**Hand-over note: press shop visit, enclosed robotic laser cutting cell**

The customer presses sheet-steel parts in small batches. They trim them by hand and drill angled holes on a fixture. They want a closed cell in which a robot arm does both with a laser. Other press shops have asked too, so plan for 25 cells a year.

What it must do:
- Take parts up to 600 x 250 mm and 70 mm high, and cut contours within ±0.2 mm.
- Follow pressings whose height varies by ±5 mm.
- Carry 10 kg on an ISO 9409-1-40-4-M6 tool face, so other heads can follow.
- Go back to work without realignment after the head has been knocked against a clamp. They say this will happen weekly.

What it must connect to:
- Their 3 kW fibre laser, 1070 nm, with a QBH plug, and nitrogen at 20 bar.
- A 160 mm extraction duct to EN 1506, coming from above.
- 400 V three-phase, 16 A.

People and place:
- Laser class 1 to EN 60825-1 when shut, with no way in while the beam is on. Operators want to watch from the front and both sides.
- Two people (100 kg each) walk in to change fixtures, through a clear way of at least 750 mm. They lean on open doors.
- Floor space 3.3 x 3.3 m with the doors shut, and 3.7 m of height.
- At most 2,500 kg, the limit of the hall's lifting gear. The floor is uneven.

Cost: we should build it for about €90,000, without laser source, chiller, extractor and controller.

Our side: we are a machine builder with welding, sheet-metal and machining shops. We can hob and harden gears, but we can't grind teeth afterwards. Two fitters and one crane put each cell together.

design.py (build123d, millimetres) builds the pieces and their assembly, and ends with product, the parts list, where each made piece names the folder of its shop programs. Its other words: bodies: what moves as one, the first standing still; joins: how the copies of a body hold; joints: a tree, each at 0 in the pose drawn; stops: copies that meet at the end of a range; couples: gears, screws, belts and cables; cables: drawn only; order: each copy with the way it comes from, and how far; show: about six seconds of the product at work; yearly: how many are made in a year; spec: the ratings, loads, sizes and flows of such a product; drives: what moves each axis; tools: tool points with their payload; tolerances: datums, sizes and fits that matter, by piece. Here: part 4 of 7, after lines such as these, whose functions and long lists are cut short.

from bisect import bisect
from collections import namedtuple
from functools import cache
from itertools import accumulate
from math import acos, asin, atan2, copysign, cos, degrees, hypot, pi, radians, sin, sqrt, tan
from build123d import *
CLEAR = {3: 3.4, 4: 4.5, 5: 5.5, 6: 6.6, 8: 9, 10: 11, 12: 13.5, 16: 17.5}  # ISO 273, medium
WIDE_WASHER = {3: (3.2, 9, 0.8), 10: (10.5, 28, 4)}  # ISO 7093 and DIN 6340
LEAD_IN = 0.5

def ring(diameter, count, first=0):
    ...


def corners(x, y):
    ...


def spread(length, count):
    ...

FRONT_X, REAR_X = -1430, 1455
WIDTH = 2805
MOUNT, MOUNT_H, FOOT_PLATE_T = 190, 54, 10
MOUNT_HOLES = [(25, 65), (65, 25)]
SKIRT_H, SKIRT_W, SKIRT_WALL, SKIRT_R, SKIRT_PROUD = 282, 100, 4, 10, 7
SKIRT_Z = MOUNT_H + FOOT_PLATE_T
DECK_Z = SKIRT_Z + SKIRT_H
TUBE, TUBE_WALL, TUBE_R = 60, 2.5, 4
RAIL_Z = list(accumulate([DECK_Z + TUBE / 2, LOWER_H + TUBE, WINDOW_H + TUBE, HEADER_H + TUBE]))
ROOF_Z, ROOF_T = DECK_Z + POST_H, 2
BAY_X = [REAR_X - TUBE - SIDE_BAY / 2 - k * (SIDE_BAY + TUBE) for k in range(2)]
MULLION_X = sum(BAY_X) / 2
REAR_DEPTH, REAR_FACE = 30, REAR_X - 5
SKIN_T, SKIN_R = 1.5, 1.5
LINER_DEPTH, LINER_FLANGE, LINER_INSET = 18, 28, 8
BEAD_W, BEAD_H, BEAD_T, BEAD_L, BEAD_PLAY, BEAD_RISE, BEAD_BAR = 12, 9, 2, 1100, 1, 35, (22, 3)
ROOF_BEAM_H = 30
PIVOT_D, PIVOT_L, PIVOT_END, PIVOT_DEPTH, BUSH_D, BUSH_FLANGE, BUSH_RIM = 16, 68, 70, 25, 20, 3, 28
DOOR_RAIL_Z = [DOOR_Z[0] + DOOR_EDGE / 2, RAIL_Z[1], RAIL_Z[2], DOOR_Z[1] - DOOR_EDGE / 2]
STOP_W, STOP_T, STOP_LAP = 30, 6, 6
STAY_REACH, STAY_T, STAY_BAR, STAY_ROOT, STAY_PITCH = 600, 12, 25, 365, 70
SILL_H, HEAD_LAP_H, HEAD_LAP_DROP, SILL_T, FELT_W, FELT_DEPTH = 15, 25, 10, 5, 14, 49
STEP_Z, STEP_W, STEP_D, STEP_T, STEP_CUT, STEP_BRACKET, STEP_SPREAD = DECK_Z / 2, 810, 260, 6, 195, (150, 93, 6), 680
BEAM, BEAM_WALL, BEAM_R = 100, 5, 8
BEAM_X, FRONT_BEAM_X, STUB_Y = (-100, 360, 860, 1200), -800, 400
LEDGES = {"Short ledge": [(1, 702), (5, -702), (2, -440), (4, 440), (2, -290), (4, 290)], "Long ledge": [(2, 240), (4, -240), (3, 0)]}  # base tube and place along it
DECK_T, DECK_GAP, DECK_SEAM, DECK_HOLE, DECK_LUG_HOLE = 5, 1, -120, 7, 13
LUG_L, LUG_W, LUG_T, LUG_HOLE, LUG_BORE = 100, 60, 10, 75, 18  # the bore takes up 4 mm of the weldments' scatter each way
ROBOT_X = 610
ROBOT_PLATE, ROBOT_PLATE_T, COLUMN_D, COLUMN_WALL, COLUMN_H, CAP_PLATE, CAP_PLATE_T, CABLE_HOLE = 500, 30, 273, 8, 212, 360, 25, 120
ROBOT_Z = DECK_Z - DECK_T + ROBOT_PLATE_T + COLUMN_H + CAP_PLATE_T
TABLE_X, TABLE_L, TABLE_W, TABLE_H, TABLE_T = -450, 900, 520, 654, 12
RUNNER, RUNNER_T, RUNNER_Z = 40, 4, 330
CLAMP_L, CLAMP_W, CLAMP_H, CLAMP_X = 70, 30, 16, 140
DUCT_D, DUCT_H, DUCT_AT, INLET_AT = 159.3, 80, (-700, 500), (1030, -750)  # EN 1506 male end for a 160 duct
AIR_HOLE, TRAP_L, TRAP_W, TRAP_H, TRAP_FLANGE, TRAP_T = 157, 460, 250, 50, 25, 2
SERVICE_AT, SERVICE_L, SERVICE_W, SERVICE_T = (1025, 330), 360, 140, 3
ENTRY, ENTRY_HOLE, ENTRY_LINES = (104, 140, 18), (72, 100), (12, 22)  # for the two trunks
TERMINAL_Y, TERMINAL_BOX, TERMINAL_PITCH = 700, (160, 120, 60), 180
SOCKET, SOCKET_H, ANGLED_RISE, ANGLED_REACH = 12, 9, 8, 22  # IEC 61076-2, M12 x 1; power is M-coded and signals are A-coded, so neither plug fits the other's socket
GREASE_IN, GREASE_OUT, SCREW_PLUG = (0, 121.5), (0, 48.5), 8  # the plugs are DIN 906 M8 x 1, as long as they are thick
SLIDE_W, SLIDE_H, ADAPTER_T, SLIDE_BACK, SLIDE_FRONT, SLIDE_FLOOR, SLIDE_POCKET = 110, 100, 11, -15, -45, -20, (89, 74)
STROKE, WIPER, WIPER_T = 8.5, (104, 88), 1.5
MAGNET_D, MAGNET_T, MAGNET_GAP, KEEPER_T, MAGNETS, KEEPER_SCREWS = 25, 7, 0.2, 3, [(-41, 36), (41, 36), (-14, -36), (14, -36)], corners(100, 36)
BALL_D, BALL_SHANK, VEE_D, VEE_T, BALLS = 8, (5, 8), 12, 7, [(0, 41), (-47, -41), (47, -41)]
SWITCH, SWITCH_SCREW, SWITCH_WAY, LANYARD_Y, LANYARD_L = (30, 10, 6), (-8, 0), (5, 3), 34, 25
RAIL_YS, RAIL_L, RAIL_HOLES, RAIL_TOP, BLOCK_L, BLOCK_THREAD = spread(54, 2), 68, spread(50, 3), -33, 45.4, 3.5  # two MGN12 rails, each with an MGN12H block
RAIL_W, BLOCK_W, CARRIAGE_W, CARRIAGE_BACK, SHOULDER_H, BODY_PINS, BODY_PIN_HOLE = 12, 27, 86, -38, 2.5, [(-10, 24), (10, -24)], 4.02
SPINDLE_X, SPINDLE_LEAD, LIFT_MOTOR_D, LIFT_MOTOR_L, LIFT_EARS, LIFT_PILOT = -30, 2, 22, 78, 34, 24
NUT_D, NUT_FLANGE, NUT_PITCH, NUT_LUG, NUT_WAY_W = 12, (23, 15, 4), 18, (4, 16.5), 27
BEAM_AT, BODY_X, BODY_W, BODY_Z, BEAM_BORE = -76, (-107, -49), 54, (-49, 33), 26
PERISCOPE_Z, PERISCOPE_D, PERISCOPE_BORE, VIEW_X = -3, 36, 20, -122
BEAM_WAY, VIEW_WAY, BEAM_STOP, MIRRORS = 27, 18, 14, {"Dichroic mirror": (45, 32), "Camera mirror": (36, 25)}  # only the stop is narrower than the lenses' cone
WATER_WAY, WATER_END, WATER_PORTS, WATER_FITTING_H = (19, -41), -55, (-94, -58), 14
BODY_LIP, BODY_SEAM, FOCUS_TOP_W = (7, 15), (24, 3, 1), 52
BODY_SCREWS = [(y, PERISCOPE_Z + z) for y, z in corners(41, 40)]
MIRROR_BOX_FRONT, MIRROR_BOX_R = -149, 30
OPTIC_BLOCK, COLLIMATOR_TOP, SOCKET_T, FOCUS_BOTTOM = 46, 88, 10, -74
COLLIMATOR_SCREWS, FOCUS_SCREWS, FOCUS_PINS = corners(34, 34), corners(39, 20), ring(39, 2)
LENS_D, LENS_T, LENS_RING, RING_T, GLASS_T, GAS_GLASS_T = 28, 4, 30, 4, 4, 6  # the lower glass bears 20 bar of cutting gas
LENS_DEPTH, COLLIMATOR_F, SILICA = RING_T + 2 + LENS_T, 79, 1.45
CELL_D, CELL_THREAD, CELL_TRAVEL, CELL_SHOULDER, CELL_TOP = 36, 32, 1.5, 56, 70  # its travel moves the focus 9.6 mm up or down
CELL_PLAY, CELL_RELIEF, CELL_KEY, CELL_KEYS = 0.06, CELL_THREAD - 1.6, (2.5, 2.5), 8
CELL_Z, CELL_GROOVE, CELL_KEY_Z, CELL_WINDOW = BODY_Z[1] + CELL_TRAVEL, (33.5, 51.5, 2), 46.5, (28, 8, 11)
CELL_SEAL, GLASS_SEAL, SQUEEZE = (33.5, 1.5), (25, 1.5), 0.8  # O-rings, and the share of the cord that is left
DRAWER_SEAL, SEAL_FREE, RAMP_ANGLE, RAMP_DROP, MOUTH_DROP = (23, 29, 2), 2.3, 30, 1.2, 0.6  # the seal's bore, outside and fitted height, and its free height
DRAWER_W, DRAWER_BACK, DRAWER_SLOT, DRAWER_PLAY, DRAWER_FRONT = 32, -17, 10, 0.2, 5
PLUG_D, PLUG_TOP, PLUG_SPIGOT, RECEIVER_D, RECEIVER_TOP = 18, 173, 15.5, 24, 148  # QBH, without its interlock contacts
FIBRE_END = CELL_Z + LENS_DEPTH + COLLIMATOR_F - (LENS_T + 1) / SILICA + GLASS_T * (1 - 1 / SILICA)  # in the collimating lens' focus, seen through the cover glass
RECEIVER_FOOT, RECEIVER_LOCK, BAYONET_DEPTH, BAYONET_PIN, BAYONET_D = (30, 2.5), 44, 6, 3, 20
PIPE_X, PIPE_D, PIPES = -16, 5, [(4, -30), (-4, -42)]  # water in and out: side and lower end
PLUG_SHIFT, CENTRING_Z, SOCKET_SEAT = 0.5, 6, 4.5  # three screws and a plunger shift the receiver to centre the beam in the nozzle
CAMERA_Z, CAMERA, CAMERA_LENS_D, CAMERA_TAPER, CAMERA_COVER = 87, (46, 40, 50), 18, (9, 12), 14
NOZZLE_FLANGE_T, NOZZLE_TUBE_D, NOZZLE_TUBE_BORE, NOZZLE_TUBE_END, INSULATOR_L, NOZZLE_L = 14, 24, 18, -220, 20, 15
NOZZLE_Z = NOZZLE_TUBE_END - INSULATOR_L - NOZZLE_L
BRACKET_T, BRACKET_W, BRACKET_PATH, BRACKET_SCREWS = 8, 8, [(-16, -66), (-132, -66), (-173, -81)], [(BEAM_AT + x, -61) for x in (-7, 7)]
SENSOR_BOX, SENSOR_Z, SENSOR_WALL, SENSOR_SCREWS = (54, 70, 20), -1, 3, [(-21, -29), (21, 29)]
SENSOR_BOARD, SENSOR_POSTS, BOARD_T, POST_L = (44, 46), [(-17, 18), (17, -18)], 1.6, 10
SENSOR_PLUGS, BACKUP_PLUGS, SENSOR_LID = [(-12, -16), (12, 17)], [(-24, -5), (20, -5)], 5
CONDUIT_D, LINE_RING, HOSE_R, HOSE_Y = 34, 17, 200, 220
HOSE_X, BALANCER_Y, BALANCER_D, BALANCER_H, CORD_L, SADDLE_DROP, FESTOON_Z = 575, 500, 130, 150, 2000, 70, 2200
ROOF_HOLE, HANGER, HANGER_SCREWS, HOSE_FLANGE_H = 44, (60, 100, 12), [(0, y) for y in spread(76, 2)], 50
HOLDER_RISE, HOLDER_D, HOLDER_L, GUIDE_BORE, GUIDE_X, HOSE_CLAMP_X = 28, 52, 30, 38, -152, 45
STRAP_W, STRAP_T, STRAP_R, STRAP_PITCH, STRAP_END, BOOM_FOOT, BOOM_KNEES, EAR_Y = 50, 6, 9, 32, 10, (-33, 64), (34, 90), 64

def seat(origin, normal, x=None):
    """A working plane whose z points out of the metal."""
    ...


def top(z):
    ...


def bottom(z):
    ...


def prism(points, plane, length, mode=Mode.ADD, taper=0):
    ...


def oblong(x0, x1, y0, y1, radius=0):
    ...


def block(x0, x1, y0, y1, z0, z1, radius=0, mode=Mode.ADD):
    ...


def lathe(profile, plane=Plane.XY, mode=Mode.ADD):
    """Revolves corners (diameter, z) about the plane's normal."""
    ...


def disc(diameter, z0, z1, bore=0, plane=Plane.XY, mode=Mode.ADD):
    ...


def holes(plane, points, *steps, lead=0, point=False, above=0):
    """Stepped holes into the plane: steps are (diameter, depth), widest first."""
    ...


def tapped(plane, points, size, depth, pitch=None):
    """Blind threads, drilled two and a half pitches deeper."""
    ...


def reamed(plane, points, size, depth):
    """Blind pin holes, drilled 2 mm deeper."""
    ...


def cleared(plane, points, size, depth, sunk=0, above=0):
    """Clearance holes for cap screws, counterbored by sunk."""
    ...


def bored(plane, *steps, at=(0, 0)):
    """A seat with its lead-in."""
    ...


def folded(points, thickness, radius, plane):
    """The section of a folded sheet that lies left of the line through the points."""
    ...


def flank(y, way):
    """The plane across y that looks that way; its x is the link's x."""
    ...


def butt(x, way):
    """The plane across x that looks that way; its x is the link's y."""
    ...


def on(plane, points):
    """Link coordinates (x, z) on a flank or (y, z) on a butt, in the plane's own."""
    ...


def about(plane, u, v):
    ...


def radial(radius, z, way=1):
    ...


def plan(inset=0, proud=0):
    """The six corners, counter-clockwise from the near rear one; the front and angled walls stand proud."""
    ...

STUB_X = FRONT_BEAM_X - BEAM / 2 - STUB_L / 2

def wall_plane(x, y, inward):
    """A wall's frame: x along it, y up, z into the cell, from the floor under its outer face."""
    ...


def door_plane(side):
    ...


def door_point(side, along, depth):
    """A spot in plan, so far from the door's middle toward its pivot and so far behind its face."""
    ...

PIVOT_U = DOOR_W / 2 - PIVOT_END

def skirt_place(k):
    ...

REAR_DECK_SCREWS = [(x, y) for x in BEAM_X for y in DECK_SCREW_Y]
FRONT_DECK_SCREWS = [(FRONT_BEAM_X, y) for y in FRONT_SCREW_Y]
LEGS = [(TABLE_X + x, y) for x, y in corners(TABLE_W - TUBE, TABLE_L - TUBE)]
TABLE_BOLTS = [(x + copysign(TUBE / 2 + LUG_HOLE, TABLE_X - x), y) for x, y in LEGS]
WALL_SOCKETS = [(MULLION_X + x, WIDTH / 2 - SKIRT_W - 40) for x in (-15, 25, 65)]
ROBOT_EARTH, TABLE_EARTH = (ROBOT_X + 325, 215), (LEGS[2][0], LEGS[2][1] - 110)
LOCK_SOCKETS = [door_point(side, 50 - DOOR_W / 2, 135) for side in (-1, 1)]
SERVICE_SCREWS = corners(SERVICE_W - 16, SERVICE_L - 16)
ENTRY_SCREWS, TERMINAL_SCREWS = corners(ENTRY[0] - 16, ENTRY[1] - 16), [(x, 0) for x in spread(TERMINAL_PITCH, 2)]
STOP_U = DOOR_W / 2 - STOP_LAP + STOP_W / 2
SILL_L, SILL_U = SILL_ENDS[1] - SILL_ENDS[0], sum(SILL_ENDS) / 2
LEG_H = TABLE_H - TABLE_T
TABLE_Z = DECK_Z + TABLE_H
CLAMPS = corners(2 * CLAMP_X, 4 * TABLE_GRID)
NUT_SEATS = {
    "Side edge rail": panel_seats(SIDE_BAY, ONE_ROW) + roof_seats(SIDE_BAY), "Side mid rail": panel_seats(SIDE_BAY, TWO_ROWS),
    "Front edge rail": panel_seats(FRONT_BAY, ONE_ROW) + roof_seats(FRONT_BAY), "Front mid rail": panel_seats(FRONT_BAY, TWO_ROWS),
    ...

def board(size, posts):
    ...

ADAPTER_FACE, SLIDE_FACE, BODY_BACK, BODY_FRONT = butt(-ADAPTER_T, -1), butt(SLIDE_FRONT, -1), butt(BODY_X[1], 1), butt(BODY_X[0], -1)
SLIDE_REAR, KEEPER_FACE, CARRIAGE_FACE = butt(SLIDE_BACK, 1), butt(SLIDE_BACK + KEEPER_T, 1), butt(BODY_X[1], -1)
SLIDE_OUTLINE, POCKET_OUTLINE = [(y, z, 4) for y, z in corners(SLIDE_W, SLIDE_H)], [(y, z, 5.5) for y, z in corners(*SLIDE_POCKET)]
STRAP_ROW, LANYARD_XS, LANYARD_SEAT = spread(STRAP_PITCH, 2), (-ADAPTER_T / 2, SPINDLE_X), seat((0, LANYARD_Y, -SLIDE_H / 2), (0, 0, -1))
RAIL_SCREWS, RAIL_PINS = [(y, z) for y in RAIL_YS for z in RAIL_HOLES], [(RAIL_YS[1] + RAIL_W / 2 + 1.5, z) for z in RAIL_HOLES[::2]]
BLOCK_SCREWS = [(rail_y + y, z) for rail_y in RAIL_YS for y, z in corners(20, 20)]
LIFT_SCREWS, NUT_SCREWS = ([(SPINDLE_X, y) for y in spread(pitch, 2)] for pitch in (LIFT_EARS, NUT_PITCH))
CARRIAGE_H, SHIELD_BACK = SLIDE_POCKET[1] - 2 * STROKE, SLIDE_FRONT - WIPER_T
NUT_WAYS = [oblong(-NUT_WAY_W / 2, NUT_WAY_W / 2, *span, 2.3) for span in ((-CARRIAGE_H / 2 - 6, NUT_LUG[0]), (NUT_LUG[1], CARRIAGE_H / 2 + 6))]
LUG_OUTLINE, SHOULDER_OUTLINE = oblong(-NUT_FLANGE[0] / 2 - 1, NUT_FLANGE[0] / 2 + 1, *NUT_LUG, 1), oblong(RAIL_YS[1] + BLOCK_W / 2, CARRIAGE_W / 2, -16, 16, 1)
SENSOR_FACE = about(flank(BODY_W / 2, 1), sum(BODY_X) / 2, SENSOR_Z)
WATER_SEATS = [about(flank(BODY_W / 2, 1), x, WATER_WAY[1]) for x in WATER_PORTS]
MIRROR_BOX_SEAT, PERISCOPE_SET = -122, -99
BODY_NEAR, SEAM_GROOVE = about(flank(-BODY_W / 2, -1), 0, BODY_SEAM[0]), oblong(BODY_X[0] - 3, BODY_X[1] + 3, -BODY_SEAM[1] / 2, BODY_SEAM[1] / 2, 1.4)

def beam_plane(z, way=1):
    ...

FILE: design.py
def make_ball_pin():
    shank, length = BALL_SHANK
    with BuildPart() as pin:
        lathe([(0, -length), (shank + 0.02, -length, -0.4), (shank + 0.02, 0), (BALL_D, 0), (BALL_D, KEEPER_T), (0, KEEPER_T)])
        with Locations((0, 0, KEEPER_T)):
            Sphere(BALL_D / 2, arc_size1=0, align=(Align.CENTER, Align.CENTER, Align.MIN))
    return pin.part


def make_collision_switch():
    """z runs out from its pocket's floor; it senses the keeper plate."""
    length, w, h = SWITCH
    with BuildPart() as switch:
        block(-length / 2, length / 2, -w / 2, w / 2, 0, h, 2.5)
        cleared(top(h), [SWITCH_SCREW], 3, h, 3)
    return switch.part


def make_lanyard():
    """It catches the head when that has been knocked off its seats."""
    a, b = LANYARD_XS
    with BuildPart() as lanyard:
        with BuildLine() as wire:
            legs = Line((a, -3.5, 1), (a, -LANYARD_L, 1)), Line((b, -LANYARD_L, 1), (b, -3.5, 1))
            TangentArc(legs[0] @ 1, legs[1] @ 0, tangent=legs[0] % 1)
        with BuildSketch(seat(legs[0] @ 0, (0, 1, 0))):
            Circle(0.75)
        sweep(path=wire.line)
        for x in LANYARD_XS:
            disc(9, 0, 2, 4.3, top(0).shift_origin((x, 0, 0)))
    return lanyard.part


def make_keeper_plate():
    """The magnets pull on it. z runs back from the slide housing."""
    with BuildPart() as plate:
        prism(SLIDE_OUTLINE, Plane.XY, KEEPER_T)
        holes(top(KEEPER_T), BALLS + RAIL_SCREWS, (9, KEEPER_T))
        holes(top(KEEPER_T), KEEPER_SCREWS, (CLEAR[3], KEEPER_T), lead=CLEAR[3] / 2)
    return plate.part


def make_slide_housing():
    """Two pins in its floor align the far rail. The ball nut's screws are reached through two plugged holes in its top."""
    floor, end = SLIDE_BACK - SLIDE_FLOOR, (SLIDE_H - SLIDE_POCKET[1]) / 2
    with BuildPart() as housing:
        prism(SLIDE_OUTLINE, SLIDE_FACE, SLIDE_FRONT - SLIDE_BACK)
        prism(POCKET_OUTLINE, SLIDE_FACE, SLIDE_FRONT - SLIDE_FLOOR, Mode.SUBTRACT)
        cleared(SLIDE_REAR, RAIL_SCREWS, 4, floor)
        holes(SLIDE_REAR, RAIL_PINS, (3, floor))
        reamed(SLIDE_REAR, BALLS, BALL_SHANK[0], BALL_SHANK[1] + 1)
        tapped(SLIDE_REAR, KEEPER_SCREWS, 3, 9)
        holes(bottom(-SLIDE_H / 2), [(SPINDLE_X, 0)], (LIFT_PILOT, end))
        tapped(bottom(-SLIDE_H / 2), LIFT_SCREWS, 3, 7.5)
        holes(top(SLIDE_H / 2), NUT_SCREWS, (SCREW_PLUG, end))
        holes(LANYARD_SEAT, [(LANYARD_XS[1], 0)], (4, end))
    return housing.part


def make_slide_wiper():
    """It lies round the pocket and wipes the carriage's shield; it is drawn as pressed"""
    with BuildPart() as felt:
        prism([(y, z, 6) for y, z in corners(*WIPER)], SLIDE_FACE, WIPER_T)
        prism(POCKET_OUTLINE, SLIDE_FACE, WIPER_T, Mode.SUBTRACT)
    return felt.part


def make_guide_rail():
    half = RAIL_W / 2
    with BuildPart() as rail_bar:
        block(SLIDE_FLOOR - 8, SLIDE_FLOOR, -half, half, -RAIL_L / 2, RAIL_L / 2)
        for y in (-half, half):
            block(SLIDE_FLOOR - 6.5, SLIDE_FLOOR - 4.5, y - 1, y + 1, -RAIL_L / 2, RAIL_L / 2, mode=Mode.SUBTRACT)
        holes(butt(SLIDE_FLOOR, 1), [(0, z) for z in RAIL_HOLES], (4, 8))
    return rail_bar.part


def make_guide_block():
    half, side = BLOCK_L / 2, RAIL_W / 2
    with BuildPart() as slider:
        block(RAIL_TOP, SLIDE_FLOOR - 3, -BLOCK_W / 2, BLOCK_W / 2, -half, half)
        block(SLIDE_FLOOR - 8.05, SLIDE_FLOOR, -side - 0.05, side + 0.05, -half, half, mode=Mode.SUBTRACT)
        for y in (-side, side):
            block(SLIDE_FLOOR - 6.45, SLIDE_FLOOR - 4.55, y - 0.95, y + 0.95, -half, half)
        holes(butt(RAIL_TOP, -1), corners(20, 20), (3, BLOCK_THREAD))
    return slider.part


def make_head_carriage():
    """Its shield covers the pocket over the whole stroke. The far guide block lies against a shoulder, and two dowels place the head's body."""
    w, h = CARRIAGE_W / 2, CARRIAGE_H / 2
    with BuildPart() as carriage:
        prism(SLIDE_OUTLINE, BODY_BACK, SHIELD_BACK - BODY_X[1])
        prism(oblong(-w, w, -h, h, 5.5), BODY_BACK, RAIL_TOP - BODY_X[1])
        for way in NUT_WAYS:
            prism(way, butt(CARRIAGE_BACK, 1), RAIL_TOP - CARRIAGE_BACK, Mode.SUBTRACT)
        prism(SHOULDER_OUTLINE, butt(RAIL_TOP, 1), SHOULDER_H)
        prism(LUG_OUTLINE, butt(RAIL_TOP, 1), SLIDE_FLOOR - 1.5 - RAIL_TOP)
        holes(top(NUT_LUG[1]), [(SPINDLE_X, 0)], (NUT_D + 0.5, NUT_LUG[1] - NUT_LUG[0]))
        cleared(top(NUT_LUG[1]), NUT_SCREWS, 3, NUT_LUG[1] - NUT_LUG[0])
        cleared(CARRIAGE_FACE, BLOCK_SCREWS, 3, RAIL_TOP - BODY_X[1], 7)
        tapped(CARRIAGE_FACE, on(CARRIAGE_FACE, BODY_SCREWS), 4, 8.5)
        holes(CARRIAGE_FACE, on(CARRIAGE_FACE, BODY_PINS), (4, CARRIAGE_BACK - BODY_X[1]))
    return carriage.part


def make_lift_motor():
    """z runs up from the slide housing's underside."""
    with BuildPart() as motor:
        lathe([(0, -LIFT_MOTOR_L), (LIFT_MOTOR_D, -LIFT_MOTOR_L, 2), (LIFT_MOTOR_D, 0), (LIFT_PILOT - 0.05, 0), (LIFT_PILOT - 0.05, 3), (0, 3)])
        block(-LIFT_PILOT / 2 - 1.5, LIFT_PILOT / 2 + 1.5, -LIFT_EARS / 2 - 4, LIFT_EARS / 2 + 4, -4, 0, 8)
        cleared(top(0), [(0, y) for _, y in LIFT_SCREWS], 3, 4)
        holes(top(3), [(0, 0)], (6.1, 13))
        disc(12.2, -55.1, -9.9, mode=Mode.SUBTRACT)
    return motor.part


def make_lift_spindle():
    with BuildPart() as spindle:
        lathe([(0, -55), (12, -55), (12, -10), (6, -10), (6, 78, -0.5), (0, 78)])
    return spindle.part


def make_lift_nut():
    """z runs up from its flange, which has two flats and two threads."""
    d, flats, thickness = NUT_FLANGE
    with BuildPart() as nut:
        lathe([(6.1, -thickness), (d, -thickness), (d, 0), (NUT_D, 0), (NUT_D, 12, -0.5), (6.1, 12)])
        block(-flats / 2, flats / 2, -d, d, -d, d, mode=Mode.INTERSECT)
        holes(top(0), [(0, y) for _, y in NUT_SCREWS], (3, thickness))
    return nut.part


def make_head_body():
    """Water runs through it beside the beam, and cools the periscope and the blocks above and below."""
    (x0, x1), (z0, z1) = BODY_X, BODY_Z
    with BuildPart() as body:
        block(x0, x1, -BODY_W / 2, BODY_W / 2, z0, z1, 2)
        block(x0, x0 + BODY_LIP[0], -BODY_W / 2, BODY_W / 2, z1, z1 + BODY_LIP[1], 2)
        prism(SEAM_GROOVE, BODY_NEAR, -BODY_SEAM[2], Mode.SUBTRACT)
        holes(beam_plane(z1), [(0, 0)], (BEAM_BORE, z1 - z0))
        bored(about(BODY_FRONT, 0, PERISCOPE_Z), (PERISCOPE_D + 0.05, BEAM_AT + PERISCOPE_D / 2 + 3 - x0))
        holes(BODY_FRONT, on(BODY_FRONT, BODY_SCREWS), (5.2, x1 - x0))
        tapped(beam_plane(z1), COLLIMATOR_SCREWS, 3, 9)
        tapped(beam_plane(z0, -1), FOCUS_SCREWS, 3, 9)
        reamed(beam_plane(z0, -1), FOCUS_PINS, 3.03, 6)
        holes(flank(-BODY_W / 2, -1), [(PERISCOPE_SET, PERISCOPE_Z)], (4, BODY_W / 2 - 10))
        tapped(SENSOR_FACE, SENSOR_SCREWS, 3, 7)
        reamed(BODY_BACK, BODY_PINS, BODY_PIN_HOLE, 7)
        holes(about(BODY_FRONT, *WATER_WAY), [(0, 0)], (SCREW_PLUG, SCREW_PLUG + 2), (SCREW_PLUG - 1, WATER_END - x0), point=True)
        for port in WATER_SEATS:
            holes(port, [(0, 0)], (5, BODY_W / 2 - WATER_WAY[0]))
    return body.part


def make_water_fitting():
    with BuildPart() as fitting:
        lathe([(0, -4), (5, -4, -0.4), (5, 0), (8, 0), (8, 3), (9.5, 3), (9.5, WATER_FITTING_H, 1), (0, WATER_FITTING_H)])
        prism(ring(9.2, 6), top(0), 3)
        holes(top(WATER_FITTING_H), [(0, 0)], (6, 9), (3, WATER_FITTING_H + 4))
    return fitting.part


PERISCOPE_L = BEAM_AT - VIEW_X


def make_periscope_tube():
    """Both ends are cut at 45 degrees for the mirrors; z runs along it toward the wrist, x up the beam."""
    half, r = PERISCOPE_L / 2, PERISCOPE_D
    with BuildPart() as tube:
        disc(PERISCOPE_D, -half - r, half + r, PERISCOPE_BORE)
        prism([(r, -half - r), (r, half - r), (-r, half + r), (-r, r - half)], flank(r, -1), 2 * r, Mode.INTERSECT)
        holes(radial(r / 2, half, -1), [(0, 0)], (BEAM_WAY, r))
        holes(radial(r / 2, -half), [(0, 0)], (VIEW_WAY, r / 2))
    return tube.part


def make_mirror(name):
    with BuildPart() as mirror:
        with BuildSketch():
            Ellipse(*[size / 2 for size in MIRRORS[name]])
        extrude(amount=2)
    return mirror.part


def make_mirror_box():
    z, r = PERISCOPE_Z, MIRROR_BOX_R
    with BuildPart() as box:
        prism([(BODY_X[0], z - r), (BODY_X[0], z + r), (MIRROR_BOX_FRONT, z + r, 14), (MIRROR_BOX_FRONT, z - r, 26)], flank(BODY_W / 2, -1), BODY_W)
        bored(about(butt(BODY_X[0], 1), 0, z), (PERISCOPE_D + 0.05, BODY_X[0] - VIEW_X + PERISCOPE_D / 2 + 1))
        front = butt(MIRROR_BOX_FRONT, -1)
        cleared(front, on(front, BODY_SCREWS), 4, BODY_X[0] - MIRROR_BOX_FRONT, MIRROR_BOX_SEAT - MIRROR_BOX_FRONT)
        holes(top(z + r), [(VIEW_X, 0)], (16, r - 8))
    return box.part


def make_camera():
    """z runs up from the mirror box; its lens tube screws in with M16 x 1."""
    z, (w, d, h), (inset, rise) = CAMERA_Z - PERISCOPE_Z - MIRROR_BOX_R, CAMERA, CAMERA_TAPER
    x0, x1, seam = -w / 2 - 3, w / 2 - 3, z + h - CAMERA_COVER
    with BuildPart() as camera:
        prism([(x0 + inset, z), (x1 - inset, z), (x1, z + rise), (x1, seam), (x0, seam), (x0, z + rise)], flank(d / 2, -1), d)
        block(x0 + 1, x1 - 1, 1 - d / 2, d / 2 - 1, seam, seam + 1)
        prism([(x0, seam + 1), (x1, seam + 1), (x1, z + h, 5), (x0, z + h, 5)], flank(d / 2, -1), d)
        lathe([(12, -8), (16, -8, -0.5), (16, 0), (24, 0), (24, 4), (CAMERA_LENS_D, 5), (CAMERA_LENS_D, z), (0, z), (0, 0), (12, 0)])
        disc(6, z + h, z + h + 9, plane=top(0).shift_origin((-15, 0, 0)))
    return camera.part


def lens_seat(plane, depth):
    """A lens lies under a threaded ring."""
    holes(plane, [(0, 0)], (LENS_RING, RING_T + 2.5), (LENS_RING - 1, RING_T + 4.5), (LENS_D + 0.1, LENS_DEPTH), (LENS_D - 3, depth))


GLASS_DEPTH, DRAWER_T = GLASS_T + SQUEEZE * GLASS_SEAL[1], DRAWER_SLOT - DRAWER_PLAY
SEAL_POCKET = DRAWER_SEAL[2] - DRAWER_PLAY
CELL_PORT, DRAWER_PORT = (about(flank(OPTIC_BLOCK / 2, 1), BEAM_AT, z) for z in (CELL_KEY_Z, FOCUS_BOTTOM + DRAWER_SLOT - DRAWER_T / 2))
CELL_OPENING = [(x, y, 3) for x, y in corners(*CELL_WINDOW[:2])]
DRAWER_WAY = oblong(BEAM_AT - (DRAWER_W + DRAWER_PLAY) / 2, BEAM_AT + (DRAWER_W + DRAWER_PLAY) / 2, DRAWER_BACK, OPTIC_BLOCK / 2 + 8, 3)
FOCUS_SIDE = [(BEAM_AT + side * w / 2, z) for side, w, z in ((-1, OPTIC_BLOCK, FOCUS_BOTTOM), (1, OPTIC_BLOCK, FOCUS_BOTTOM), (1, FOCUS_TOP_W, BODY_Z[0]), (-1, FOCUS_TOP_W, BODY_Z[0]))]
CELL_THREAD_Z = (CELL_SHOULDER + CELL_TRAVEL, CELL_TOP + CELL_TRAVEL + 1.5)


def make_collimator_block():
    """The focus cell screws into it from below, and is turned by a pin through the opening in the far side. A stop under the glass takes the beam's stray rim."""
    z, half = BODY_Z[1], OPTIC_BLOCK / 2
    with BuildPart() as collimator:
        block(BEAM_AT - half, BEAM_AT + half, -half, half, z, COLLIMATOR_TOP, 3)
        cleared(beam_plane(COLLIMATOR_TOP), COLLIMATOR_SCREWS, 3, COLLIMATOR_TOP - z)
        bored(beam_plane(z, -1), (CELL_D, CELL_THREAD_Z[0] - z), (CELL_THREAD, CELL_THREAD_Z[1] - z), (CELL_THREAD - 1, CELL_THREAD_Z[1] + 3 - z), (BEAM_STOP, COLLIMATOR_TOP - z))
        holes(beam_plane(COLLIMATOR_TOP), [(0, 0)], (LENS_D + 0.1, GLASS_DEPTH), (LENS_D - 3, GLASS_DEPTH + 1.8))
        prism(CELL_OPENING, CELL_PORT, -CELL_WINDOW[2], Mode.SUBTRACT)
    return collimator.part


def make_focus_cell():
    """It carries the collimating lens; an eighth of a turn, from hole to hole, moves the focus 0.8 mm, and its O-ring keeps the setting."""
    d, (floor, low, wide) = CELL_D - CELL_PLAY, CELL_GROOVE
    with BuildPart() as cell:
        lathe([(0, CELL_Z), (d, CELL_Z), (d, low), (floor, low), (floor, low + wide), (d, low + wide), (d, CELL_SHOULDER), (CELL_RELIEF, CELL_SHOULDER), (CELL_RELIEF, CELL_SHOULDER + 2),
               (CELL_THREAD, CELL_SHOULDER + 2), (CELL_THREAD, CELL_TOP, -0.8), (0, CELL_TOP)])
        lens_seat(bottom(CELL_Z), CELL_TOP - CELL_Z)
        for x, y in ring(d, CELL_KEYS):
            holes(seat((x, y, CELL_KEY_Z), (x, y, 0), (0, 0, 1)), [(0, 0)], CELL_KEY, point=True)
    return cell.part


def make_focus_block():
    """Two dowels through it keep the nozzle on the beam; the drawer runs in its underside."""
    with BuildPart() as focus:
        prism(FOCUS_SIDE, flank(OPTIC_BLOCK / 2, -1), OPTIC_BLOCK)
        cleared(beam_plane(BODY_Z[0]), FOCUS_SCREWS, 3, BODY_Z[0] - FOCUS_BOTTOM)
        lens_seat(beam_plane(BODY_Z[0]), BODY_Z[0] - FOCUS_BOTTOM)
        prism(DRAWER_WAY, top(FOCUS_BOTTOM), DRAWER_SLOT, Mode.SUBTRACT)
        holes(beam_plane(BODY_Z[0]), FOCUS_PINS, (3, BODY_Z[0] - FOCUS_BOTTOM))
        tapped(DRAWER_PORT, FOCUS_PINS, 3, 6)
        tapped(flank(-OPTIC_BLOCK / 2, -1), BRACKET_SCREWS, 3, 5.5)
    return focus.part


def make_glass_drawer():
    """It pulls out with the lower cover glass, which the seal holds in its pocket; the seal is tight in its own counterbore."""
    w, half = DRAWER_W / 2, OPTIC_BLOCK / 2
    side = [(w, DRAWER_BACK + 0.5, 4), (w, half - 5), (w - 1.6, half - 3), (w - 1.6, half, 1.6), (half, half), (half, half + DRAWER_FRONT, 1.5)]
    with BuildPart() as drawer:
        prism(side + [(-x, *rest) for x, *rest in side[::-1]], Plane.XY, DRAWER_T)
        holes(bottom(0), [(0, 0)], (DRAWER_SEAL[1], SEAL_POCKET), (LENS_D + 0.1, SEAL_POCKET + GAS_GLASS_T), (LENS_D - 3, DRAWER_T))
        cleared(about(flank(half + DRAWER_FRONT, 1), 0, DRAWER_T / 2), FOCUS_PINS, 3, DRAWER_FRONT)
    return drawer.part


def make_drawer_seal():
    """A PTFE jacket that is open toward the gas, drawn with its two thin lips free; the spring between them is left out"""
    bore, outside, high = DRAWER_SEAL
    heel, lip, proud = outside + 0.08, bore + 1, (SEAL_FREE - high) / 2
    with BuildPart() as seal:
        lathe([(bore, 0.1), (lip, -proud), (heel - 2, -proud), (heel, 0.4), (heel, high, -0.2), (heel - 1.5, high), (lip, high + proud), (bore, high - 0.1),
               (bore, high - 0.5), (heel - 2.4, high - 0.6, 0.3), (heel - 2.4, 0.6, 0.3), (bore, 0.5)])
    return seal.part


def make_lens():
    with BuildPart() as lens:
        with BuildSketch(Plane.XZ):
            with BuildLine():
                Polyline((0, 0), (LENS_D / 2, 0), (LENS_D / 2, LENS_T), (LENS_D / 2 - 2, LENS_T))
                RadiusArc((LENS_D / 2 - 2, LENS_T), (0, LENS_T + 1), -72.5)
                Line((0, LENS_T + 1), (0, 0))
            make_face()
        revolve(axis=Axis.Z)
    return lens.part


def make_lens_ring():
    with BuildPart() as keeper:
        disc(LENS_RING, 0, RING_T, LENS_D - 3)
        block(-16, 16, -0.8, 0.8, RING_T - 1, RING_T, mode=Mode.SUBTRACT)
    return keeper.part


def make_cover_glass(thickness=GLASS_T):
    with BuildPart() as glass:
        disc(LENS_D, 0, thickness)
    return glass.part


def centring_planes(radius):
    return [seat((radius * x, radius * y, CENTRING_Z), (x, y, 0)) for x, y in ((-1, 0), (1, 0), (0, 1), (0, -1))]


def make_fibre_socket():
    """It holds the receiver down by its foot."""
    half = OPTIC_BLOCK / 2 + 1
    with BuildPart() as socket:
        block(-half, half, -half, half, 0, SOCKET_T, 8)
        holes(bottom(0), [(0, 0)], (RECEIVER_FOOT[0] + 2 * PLUG_SHIFT, RECEIVER_FOOT[1] + 0.05), (RECEIVER_D + 2 * PLUG_SHIFT, SOCKET_T))
        cleared(top(SOCKET_T), COLLIMATOR_SCREWS, 3, SOCKET_T, SOCKET_T - SOCKET_SEAT)
        for plane in centring_planes(half):
            holes(plane, [(0, 0)], (4, half - 5))
    return socket.part


def make_spring_plunger():
    with BuildPart() as plunger:
        lathe([(0, -12), (2, -12, 0.8), (2, -10), (4, -10, -0.4), (4, 0), (0, 0)])
        prism(ring(2.3, 6), top(-2), 2, Mode.SUBTRACT)
    return plunger.part


PLUG_L = PLUG_TOP - RECEIVER_TOP


def make_fibre_receiver():
    """The plug goes in turned a quarter round, and its two pins catch in the groove; only then do the interlock's contacts close. A screw locks it there."""
    (foot, thickness), high = RECEIVER_FOOT, RECEIVER_TOP - COLLIMATOR_TOP
    pin, half = high - BAYONET_DEPTH, BAYONET_PIN / 2 + 0.03
    with BuildPart() as receiver:
        lathe([(0, 0), (foot, 0), (foot, thickness), (RECEIVER_D, thickness), (RECEIVER_D, high, -LEAD_IN), (0, high)])
        bored(top(high), (PLUG_SPIGOT + 0.04, high))
        holes(radial(RECEIVER_D / 2, RECEIVER_LOCK), [(0, 0)], (4, RECEIVER_D / 2))
        disc(BAYONET_D + 0.4, pin - half, pin + half, mode=Mode.SUBTRACT)
        block(-BAYONET_D / 2 - 0.2, BAYONET_D / 2 + 0.2, -half - 0.2, half + 0.2, pin, high, mode=Mode.SUBTRACT)
    return receiver.part


def make_fibre_plug():
    """A straight QBH plug; z runs up from the receiver, and the fibre leaves its boot along the beam. One pipe brings the cooling water and the other takes it away."""
    tip = FIBRE_END - RECEIVER_TOP
    with BuildPart() as plug:
        lathe([(0, tip), (PLUG_SPIGOT, tip, -0.5), (PLUG_SPIGOT, 0), (PLUG_D + 3, 0), (PLUG_D + 3, 2), (PLUG_D, 2), (PLUG_D, PLUG_L - 18),
               (PLUG_D + 4, PLUG_L - 18), (PLUG_D + 4, PLUG_L - 7, 3), (10, PLUG_L), (0, PLUG_L)])
        disc(BAYONET_PIN, -BAYONET_D / 2, BAYONET_D / 2, plane=about(flank(0, 1), 0, -BAYONET_DEPTH))
        block(PIPE_X - 3, 0, -7, 7, 1, 6)
        for y, end in PIPES:
            disc(PIPE_D, end, 1, plane=top(0).shift_origin((PIPE_X, y, 0)))
    return plug.part


GAS_PORT = flank(OPTIC_BLOCK / 2, 1).shift_origin((0, OPTIC_BLOCK / 2, -NOZZLE_FLANGE_T / 2 - 1))
NOZZLE_FLANGE_D, RAMP_RUN = 58, 1 / tan(radians(RAMP_ANGLE))


def make_nozzle_tube():
    """z runs up from the focus block's underside; cutting gas enters under the cover glass. The drawer's seal rides up a ramp at the far edge, and over the bore's bevel."""
    tip, half = NOZZLE_TUBE_END - FOCUS_BOTTOM, OPTIC_BLOCK / 2
    with BuildPart() as tube:
        lathe([(0, tip), (NOZZLE_TUBE_D, tip, -LEAD_IN), (NOZZLE_TUBE_D, -NOZZLE_FLANGE_T), (NOZZLE_FLANGE_D, -NOZZLE_FLANGE_T, -1), (NOZZLE_FLANGE_D, 0), (0, 0)])
        holes(top(0), [(0, 0)], (NOZZLE_TUBE_BORE, -tip))
        holes(bottom(tip), [(0, 0)], (20, 11), (19, 14))
        cleared(top(0), FOCUS_SCREWS, 3, NOZZLE_FLANGE_T)
        reamed(top(0), FOCUS_PINS, 3.03, 6)
        block(-half, half, -half, half, tip, 0, mode=Mode.INTERSECT)
        holes(GAS_PORT, [(0, 0)], (8, 8), (7, half))
        prism([(half - RAMP_DROP * RAMP_RUN, 0), (half, -RAMP_DROP), (half, 0)], butt(-half, 1), 2 * half, Mode.SUBTRACT)
        lathe([(0, 0), (NOZZLE_TUBE_BORE + 2 * MOUTH_DROP * RAMP_RUN, 0), (NOZZLE_TUBE_BORE, -MOUTH_DROP), (0, -MOUTH_DROP)], mode=Mode.SUBTRACT)
    return tube.part


def make_gas_fitting():
    with BuildPart() as fitting:
        lathe([(0, -6), (8, -6, -0.6), (8, 0), (12, 0), (12, 16, 1.5), (0, 16)])
        prism(ring(15, 6), top(0), 4)
        holes(top(16), [(0, 0)], (8, 10), (5.5, 22))
    return fitting.part


def make_insulator():
    with BuildPart() as insulator:
        lathe([(12, 8), (20, 8, -0.5), (20, 0), (NOZZLE_TUBE_D, 0), (NOZZLE_TUBE_D, -10), (19, -INSULATOR_L), (12, -INSULATOR_L)])
    return insulator.part


def make_nozzle():
    with BuildPart() as nozzle:
        lathe([(7, 7), (12, 7, -0.8), (12, 2), (10.4, 2), (10.4, 0), (18, 0), (18, -4, -0.5), (4, -NOZZLE_L), (0, -NOZZLE_L), (0, 7)])
        holes(top(7), [(0, 0)], (7, 14), point=True)
        holes(top(7), [(0, 0)], (2, 7 + NOZZLE_L))
    return nozzle.part


def make_jet_bracket():
    (x0, z0), (x1, z1), (x2, z2) = BRACKET_PATH
    w = BRACKET_W / 2
    with BuildPart() as bracket:
        prism([(x0, z0 - w, 2), (x0, z0 + w, 2), (BEAM_AT + 16, z0 + w, 2), (BEAM_AT + 13, z0 + 10, 2), (BEAM_AT - 13, z0 + 10, 2), (BEAM_AT - 16, z0 + w, 2), (x1 - 1, z1 + w, 10),
               (x2, z2 + w), (x2 + 2, z2 - w), (x1 + 1, z1 - w, 4)], Plane.XY, BRACKET_T)
        disc(16, 0, BRACKET_T, plane=top(0).shift_origin((x2, z2, 0)))
        cleared(top(BRACKET_T), BRACKET_SCREWS, 3, BRACKET_T)
        holes(top(BRACKET_T), [(x2, z2)], (5, BRACKET_T))
    return bracket.part


JET_TIP = (BEAM_AT - 22, NOZZLE_Z + 30)


def make_side_jet():
    """A swivel on the bracket's inner face, and a pipe that blows across the nozzle."""
    (x, z), y = BRACKET_PATH[2], -OPTIC_BLOCK / 2
    with BuildPart() as jet:
        lathe([(0, -BRACKET_T), (5, -BRACKET_T, -0.4), (5, 0), (14, 0), (14, 6 - y, 2), (0, 6 - y)], about(flank(y, 1), x, z))
        way = Vector(JET_TIP[0] - x, 0, JET_TIP[1] - z)
        disc(6, 3, way.length, 4, seat((x, 0, z), way.normalized(), (0, 1, 0)))
    return jet.part


SENSOR_BOARD_TOP = SENSOR_BOX[2] - SENSOR_LID - POST_L

def make_sensor_box():
    """It lies with its open side on the head's body; z runs out from there."""
    w, h, d = SENSOR_BOX
    with BuildPart() as box:
        block(-w / 2, w / 2, -h / 2, h / 2, 0, d, 5)
        block(SENSOR_WALL - w / 2, w / 2 - SENSOR_WALL, -SENSOR_BOARD[1] / 2 - 1, SENSOR_BOARD[1] / 2 + 1, 0, d - SENSOR_LID, 3.5, Mode.SUBTRACT)
        cleared(top(d), SENSOR_SCREWS, 3, d, 6)
        holes(top(d), SENSOR_POSTS, (3, SENSOR_LID))
        holes(top(d), SENSOR_PLUGS, (SOCKET, SENSOR_LID))
    return box.part


def make_sensor_board():
    return board(SENSOR_BOARD, SENSOR_POSTS)


# ================================================================ dress pack
HOLDER_Y, HOLDER_SCREWS = HOSE_Y - HOLDER_RISE, [(0, y) for y in STRAP_ROW]
BOOM_TOP = HOLDER_Y - STRAP_T - BOOM_FOOT[1]
BOOM_SECTION = [(0, 0), (BOOM_KNEES[0], 0), (BOOM_KNEES[1], BOOM_TOP), (BOOM_FOOT[0] - GUIDE_X + HOLDER_L / 2, BOOM_TOP)]
BRACKET_SECTION = [(0, 0), (HOLDER_Y - EAR_Y + STRAP_END, 0), (HOLDER_Y - EAR_Y + STRAP_END, HOSE_CLAMP_X + HOLDER_L / 2)]


def strap_seats(section):
    """On a folded strap: where its own two screws bear, and where the holder's do. Both planes look away from the screws' points."""
    a, b = map(Vector, section[-2:])
    way = (b - a).normalized()
    left = Vector(-way.Y, way.X)
    under = (left * STRAP_T, left) if way.Y else (Vector(), -left)
    return seat((STRAP_END, STRAP_T, 0), (0, 1, 0)), seat(b - way * HOLDER_L / 2 + under[0], under[1], way)


def strap(section):
    with BuildPart() as bar:
        extrude(folded(section, STRAP_T, STRAP_R, Plane.XY), STRAP_W / 2, both=True)
        for plane in strap_seats(section):
            cleared(plane, HOLDER_SCREWS, 6, STRAP_T)
    return bar.part


def make_hose_boom():
    """It holds the guide ring out on the elbow's far side, beyond the A3 motor."""
    return strap(BOOM_SECTION)


def make_hose_bracket():
    """It takes the conduit's pull on the adapter plate, so that none reaches the head or the fibre's plug."""
    return strap(BRACKET_SECTION)


def make_hose_holder(bore, mouth):
    """z runs up from its foot, and the conduit along x. It opens to take the conduit; its hinge and the guide's swivel are left out"""
    half, axis = HOLDER_L / 2, about(butt(0, 1), 0, HOLDER_RISE)
    with BuildPart() as holder:
        block(-half, half, -STRAP_W / 2, STRAP_W / 2, 0, HOLDER_RISE)
        disc(HOLDER_D, -half, half, plane=axis)
        lathe([(0, -half), (bore + 2 * mouth, -half), (bore, 2 * mouth - half), (bore, half - 2 * mouth), (bore + 2 * mouth, half), (0, half)], axis, Mode.SUBTRACT)
        holes(bottom(0), HOLDER_SCREWS, (6, 12))
    return holder.part


def hanger_plate():
    w, length, thickness = HANGER
    block(-w / 2, w / 2, -length / 2, length / 2, -thickness, 0, 10)


def make_hose_flange():
    """It is closed round the conduit under the roof's hole, and grips it."""
    with BuildPart() as flange:
        hanger_plate()
        lathe([(0, 0), (HOLDER_D, 0), (HOLDER_D, -HOSE_FLANGE_H, 4), (0, -HOSE_FLANGE_H)])
        holes(top(0), [(0, 0)], (CONDUIT_D, HOSE_FLANGE_H))
        holes(top(0), HANGER_SCREWS, (5, HANGER[2]))
    return flange.part


def make_hose_balancer():
    """Its spring takes in whatever conduit the arm gives back."""
    with BuildPart() as balancer:
        hanger_plate()
        lathe([(0, -25), (BALANCER_D, -25, 10), (BALANCER_D, 25, 10), (0, 25)], about(butt(0, 1), 0, 8 - HANGER[2] - BALANCER_D / 2))
        disc(24, -BALANCER_H, -BALANCER_D / 2)
        holes(top(0), HANGER_SCREWS, (5, HANGER[2]))
    return balancer.part


def make_hose_saddle():
    """The conduit lies over it and is strapped at its crown, under the cord's stop."""
    floor, side, crown = 2 * HOSE_R - CONDUIT_D, CONDUIT_D / 2, HOSE_R + SADDLE_DROP
    with BuildPart() as saddle:
        lathe([(floor - 8, -side - 3), (2 * HOSE_R, -side - 3), (2 * HOSE_R, -side), (floor, -side), (floor, side), (2 * HOSE_R, side), (2 * HOSE_R, side + 3), (floor - 8, side + 3)], butt(0, 1))
        block(-crown, crown, -crown, crown, 0, crown, mode=Mode.INTERSECT)
        disc(CONDUIT_D + 10, -10, 10, CONDUIT_D + 1, about(flank(0, 1), 0, HOSE_R))
        lathe([(0, HOSE_R + side + 2), (8, HOSE_R + side + 2), (8, crown - 20), (24, crown - 20, 6), (24, crown, 6), (0, crown)])
    return saddle.part


# ================================================================ putting it together
PLACES, BODIES, JOINS, STANDARD = {}, {"frame": []}, [], {}
SCREW_KINDS = {"Cap screw": "ISO4762", "Button screw": "ISO7380", "Countersunk screw": "ISO10642", "Set screw": "ISO4026"}
UP, DOWN = (0, 0, 1), (0, 0, -1)


def numbers(vector):
    return [round(v, 6) for v in vector]


def point(frame, *at):
    return numbers((frame * Pos(*at)).position)


def heading(frame, way=UP):
    return numbers((frame * Pos(*way)).position - frame.position)


def copy(name, body, *places):
    """Sets copies of a piece on a body and gives their names."""
    known = PLACES.setdefault(name, [])
    names = [f"{name}-{len(known) + k + 1}" for k in range(len(places))]
    known += places
    BODIES.setdefault(body, []).extend(names)
    return names


def join(kind, name, *others):
    JOINS.extend([name, other, kind] for other in others)


def move(names, frame=Pos(), way=UP, travel=100):
    """A step of assembly: the copies come in from that way of the frame."""
    return {"put": list(names), "from": heading(frame, way), "travel": travel}


def first(names):
    return {"put": list(names)}


def group(name, steps, frame=Pos(), way=UP, travel=100):
    return [{"group": name, "steps": steps}, move([f"@{name}"], frame, way, travel)]


def screws(body, frame, plane, points, size, length, kind="Cap screw", sunk=0):
    """Screws whose heads bear on the plane, so far under what stands round them, as a step."""
    name, frame = f"{kind} M{size}x{length}", frame * plane.location
    if kind in SCREW_KINDS:
        STANDARD[name] = f"{SCREW_KINDS[kind]} M{size}x{length}"
    return move(copy(name, body, *[frame * Pos(x, y) for x, y in points]), frame, UP, length + 2 * size + sunk)


def tucked_screws(body, frame, plane, points, size, length):
    """Screws under an overhang: each is brought in from the side and then driven."""
    at, steps = frame * plane.location, []
    for x, y in points:
        step = screws(body, frame, plane, [(x, y)], size, length)
        steps.append({"put": step["put"], "path": [heading(at, (0, 0, length + 3)), heading(at, (2 * x, 2 * y, 0))]})
    return steps


def washered_screws(body, frame, plane, points, size, length, kind="Cap screw"):
    """Screws on wide washers, as two steps."""
    at = frame * plane.location
    washers = copy(f"Wide washer M{size}", body, *[at * Pos(x, y) for x, y in points])
    return [move(washers, at, travel=10), screws(body, at, top(WIDE_WASHER[size][2]), points, size, length, kind)]


def screw_plugs(body, frame, plane, points=((0, 0),)):
    """They go in flush, with thread sealant, as a step."""
    at = frame * plane.location
    return move(copy("Screw plug", body, *[at * Pos(x, y) for x, y in points]), at, travel=20)


def dowels(body, size, length, *places):
    """They are m6, tight in a reamed H7 hole, and drawn to size"""
    STANDARD[f"Dowel {size}x{length}"] = f"ISO2338 {size}x{length}"
    return copy(f"Dowel {size}x{length}", body, *places)


def placed(name, piece):
    return [place * piece for place in PLACES[name]]


SIDE_WALLS = {side: [wall_plane(x, side * WIDTH / 2, -90 * side) for x in BAY_X] for side in (-1, 1)}
FRONT, REAR = wall_plane(FRONT_X, 0, 0), wall_plane(REAR_FACE, 0, 180)
UPRIGHT, INVERTED = Rot(0, 0, 90), Rot(0, 0, 180)
DOORS = {-1: "near door", 1: "far door"}
DOOR_CHECKS = {side: door_plane(side) * Pos(side * (PIVOT_U - STAY_REACH), DOOR_RAIL_Z[3], TUBE + SILL_T) * UPRIGHT for side in DOORS}
SERVICE, MULLION = Pos(*SERVICE_AT, DECK_Z), wall_plane(MULLION_X, WIDTH / 2 - TUBE, -90)
TERMINALS = skirt_place(0) * seat((TERMINAL_Y, -SKIRT_W / 2, 0), (0, -1, 0)).location
EARTH_STUDS = [Pos(ROBOT_X + ROBOT_PLATE / 2 - 35, ROBOT_EARTH[1], DECK_Z - DECK_T + ROBOT_PLATE_T), seat((LEGS[2][0], LEGS[2][1] - TUBE / 2, DECK_Z + 170), (0, -1, 0), DOWN).location,
               MULLION * Pos(0, DECK_Z + 170) * Rot(0, 0, -90)]
STOP_CLIPS = [MULLION * Pos(0, z) for z in (700, 1100)]
LINER_CLIPS = [MULLION * Pos(45, z, SKIN_T + LINER_DEPTH) for z in (700, 1350)]
UPPER_CLIPS = [MULLION * Pos(0, z) for z in (1750, 2350, 2950)]
ROOF_CLIPS = [Pos(MULLION_X, y, ROOF_Z - ROOF_BEAM_H) * Rot(0, 180, 0) for y in (1150, 650, 150)]
LOCK_CLIPS = {side: [door_plane(side) * Pos(-side * STOP_U, z, TUBE + STOP_T) for z in (650, 1000, 1350)] for side in (-1, 1)}


def rivet_nuts(body, *hosts):
    """The steps that set the nuts of these copies, one for each side."""
    sides = {}
    for host in hosts:
        name, _, number = host.rpartition("-")
        for size, plane in NUT_SEATS.get(name, []):
            at = PLACES[name][int(number) - 1] * plane.location
            if heading(at)[2] > -0.5:
                nut = copy(f"Rivet nut M{size}", body, at)
                join("crimp", host, *nut)  # a setting tool upsets it behind the wall
                sides.setdefault(tuple(heading(at)), []).extend(nut)
    return [move(nuts, way=way, travel=25) for way, nuts in sides.items()]


def stuck(kind, name, host, *places):
    """Studs or clips on one face of a copy, as a step."""
    names = copy(name, "frame", *places)
    join(kind, host, *names)
    return move(names, places[0], travel=20)


def build_base():
    """MIG-welded from the skirt inward, then set on six wedge mounts and decked."""
    kinds = ["Rear skirt", "Side skirt", "Far door skirt", "Front skirt", "Near door skirt", "Side skirt"]
    skirts = [copy(kind, "frame", skirt_place(k) * Rot(0, 180 * (k == 5), 0))[0] for k, kind in enumerate(kinds)]
    steps = [first(skirts[:1])] + [move([name], travel=300) for name in skirts[1:]]
    for name, following in zip(skirts, skirts[1:] + skirts[:1]):
        join("weld", name, following)
    level = DECK_Z - DECK_T - BEAM / 2
    beams = copy("Cross beam", "frame", *[Pos(x, 0, level) * UPRIGHT for x in BEAM_X])
    front = copy("Front beam", "frame", Pos(FRONT_BEAM_X, 0, level) * UPRIGHT)
    stubs = copy("Stub beam", "frame", *[Pos(STUB_X, y, level) for y in (-STUB_Y, STUB_Y)])
    for name in beams:
        join("weld", name, skirts[1], skirts[5])
    join("weld", front[0], skirts[2], skirts[4], *stubs)
    join("weld", skirts[3], *stubs)
    bearers = copy("Table beam", "frame", *[Pos(TABLE_X, y, level) for _, y in LEGS[1:3]])
    ledges = copy("Long ledge", "frame", *[Pos(ROBOT_X, 0, DECK_Z - DECK_T) * Rot(0, 0, turn) * Pos(0, ROBOT_PLATE / 2 - 15) * Rot(0, 180, 0) for turn in (0, 180)])
    for name in bearers:
        join("weld", name, front[0], beams[0])
    for name in ledges:
        join("weld", name, beams[1], beams[2])
    for kind, spots in LEDGES.items():
        for k, along in spots:
            ledges += copy(kind, "frame", skirt_place(k) * Pos(along, SKIRT_W / 2, SKIRT_H / 2 - DECK_T) * Rot(0, 180, 0))
            join("weld", ledges[-1], skirts[k])
    plate = copy("Robot plate", "frame", Pos(ROBOT_X, 0, DECK_Z - DECK_T))
    column = copy("Pedestal column", "frame", Pos(ROBOT_X, 0, DECK_Z - DECK_T + ROBOT_PLATE_T))
    cap = copy("Pedestal cap", "frame", Pos(ROBOT_X, 0, ROBOT_Z - CAP_PLATE_T))
    join("weld", plate[0], beams[1], beams[2], column[0])
    join("weld", cap[0], column[0])
    steps += [move(names, travel=150) for names in (beams + front, stubs + bearers, ledges)]
    steps += group("pedestal", [first(plate), move(column), move(cap)], travel=150)
    edge, half, mounts = plan(0, SKIRT_PROUD), MOUNT / 2, []
    for (x, y), dx, carried in zip(edge, (-half, -half, half, half, half, half), (5, 1, 1, 3, 3, 5)):
        centre = Pos(x + dx, y - copysign(half, y))
        foot = centre * Pos(0, 0, MOUNT_H) * Rot(0, 0, round(degrees(atan2(-copysign(half, y), dx))) - 45)
        name = copy("Foot plate", "frame", foot)
        join("weld", name[0], skirts[carried])
        steps.append(move(name, way=DOWN, travel=20))
        mounts += [move(copy("Wedge mount", "frame", centre), way=DOWN, travel=60),
                   screws("frame", Pos(), top(SKIRT_Z), [point(foot, *p)[:2] for p in MOUNT_HOLES], 12, 30)]
    for side, name in ((-1, skirts[4]), (1, skirts[2])):
        bush = copy("Pivot bush", "frame", Pos(*door_point(side, PIVOT_U, PIVOT_DEPTH), DECK_Z))
        join("press", bush[0], name)
        sill = copy("Door sill", "frame", door_plane(side) * Pos(side * SILL_U, DECK_Z + SILL_H / 2, TUBE))
        join("weld", sill[0], name)
        door = door_plane(side)
        brackets = copy("Step bracket", "frame", *[door * seat((u - STEP_BRACKET[2] / 2, STEP_Z - STEP_T, -SKIRT_PROUD), (1, 0, 0), (0, 0, -1)).location for u in spread(STEP_SPREAD, 4)])
        tread = copy("Step tread", "frame", door * seat((0, STEP_Z - (1 + side) * STEP_T / 2, -SKIRT_PROUD), (0, side, 0), (side, 0, 0)).location)
        join("weld", name, *brackets, *tread)
        join("weld", tread[0], *brackets)
        steps += [move(sill, travel=30), move(bush, travel=30), move(brackets, door, DOWN, 200), move(tread, travel=100)]
    steps += [stuck("weld", "Earth stud", plate[0], EARTH_STUDS[0]), *rivet_nuts("frame", skirts[0], *beams, *stubs, *bearers), *mounts,
              move(copy("Terminal box", "frame", TERMINALS), TERMINALS), screws("frame", TERMINALS, top(3), TERMINAL_SCREWS, 5, 16, "Button screw")]
    rear_deck, front_deck = (copy(name, "frame", Pos(0, 0, DECK_Z - DECK_T)) for name in ("Rear deck", "Front deck"))
    trap, entry = Pos(*INLET_AT, DECK_Z + TRAP_H + TRAP_T) * Rot(-90, 0, 0), SERVICE * Pos(0, 0, SERVICE_T)
    join("weld", rear_deck[0], *(inlet := copy("Light trap", "frame", trap)))
    steps += [*group("rear deck", [first(rear_deck), move(inlet)], travel=300), move(front_deck, travel=300), screws("frame", Pos(), top(DECK_Z), REAR_DECK_SCREWS + FRONT_DECK_SCREWS, 5, 10, "Button screw")]
    steps += [move(copy("Service plate", "frame", SERVICE), travel=20), screws("frame", SERVICE, top(SERVICE_T), SERVICE_SCREWS, 5, 8, "Button screw"),
              move(copy("Entry frame", "frame", entry), travel=20), screws("frame", entry, top(ENTRY[2] - 3), ENTRY_SCREWS, 5, 20),
              move(copy("Bulkhead connector", "frame", *[Pos(x, y, DECK_Z) for x, y in [*WALL_SOCKETS, *LOCK_SOCKETS, ROBOT_EARTH, TABLE_EARTH]]), travel=40)]
    return steps


def build_table():
    lying, level = Rot(0, 90, 0), TABLE_Z - TABLE_T - TUBE / 2
    plate = copy("Table top", "frame", Pos(TABLE_X, 0, TABLE_Z - TABLE_T))
    legs = copy("Table leg", "frame", *[Pos(x, y, DECK_Z + LEG_H / 2) * lying for x, y in LEGS])
    long = copy("Long apron", "frame", *[Pos(x, 0, level) * UPRIGHT for x, _ in LEGS[:2]])
    short = copy("Short apron", "frame", *[Pos(TABLE_X, y, level) for _, y in LEGS[1:3]], Pos(TABLE_X, LEGS[2][1], DECK_Z + RUNNER_Z + RUNNER + TUBE / 2 + 5))
    runners = copy("Tray runner", "frame", *[Pos(TABLE_X + side * (TABLE_W / 2 - TUBE), 0, DECK_Z + RUNNER_Z) * Rot(0, 0, 90 * side) for side in (-1, 1)])
    lugs = copy("Lug", "frame", *[Pos(x + copysign(TUBE / 2, TABLE_X - x), y, DECK_Z) * Rot(0, 0, 180 * (x > TABLE_X)) for x, y in LEGS])
    for k, leg in enumerate(legs):
        join("weld", leg, plate[0], long[k in (1, 2)], short[k > 1], runners[k in (1, 2)], lugs[k])
    join("weld", short[2], *legs[2:])
    steps = group("table", [first(plate), *[move(names, way=DOWN, travel=700) for names in (legs, long, short[:2], runners, lugs)], move(short[2:], way=(0, 1, 0)),
                            stuck("weld", "Earth stud", legs[2], EARTH_STUDS[1])], travel=700)
    tray = copy("Scrap tray", "frame", Pos(TABLE_X, 0, DECK_Z + RUNNER_Z + RUNNER_T) * UPRIGHT)
    join("rests", tray[0], *runners)
    steps += [*washered_screws("frame", Pos(), top(DECK_Z + LUG_T), TABLE_BOLTS, 10, 40), move(tray, way=(0, -1, 0), travel=TABLE_L)]
    table = Pos(TABLE_X, 0, TABLE_Z)
    return steps + [move(copy("Workpiece", "frame", table)), move(copy("Strap clamp", "frame", *[table * Pos(x, y) * Rot(0, 0, 180 * (x < 0)) for x, y in CLAMPS])),
                    screws("frame", table, top(CLAMP_H), CLAMPS, 8, 25)]


BEAD_Z = RAIL_Z[1] + TUBE / 2 + BEAD_RISE + BEAD_L / 2


def bead(body, wall, glass, way, host):
    """Along that upright edge of a window, as a step."""
    names = copy("Glazing bead", body, wall * seat((way * (glass.width / 2 + BEAD_PLAY + BEAD_T), BEAD_Z, TUBE + BEAD_H), DOWN, (0, -way, 0)).location)
    join("weld", names[0], host)
    return move(names, wall, travel=30)
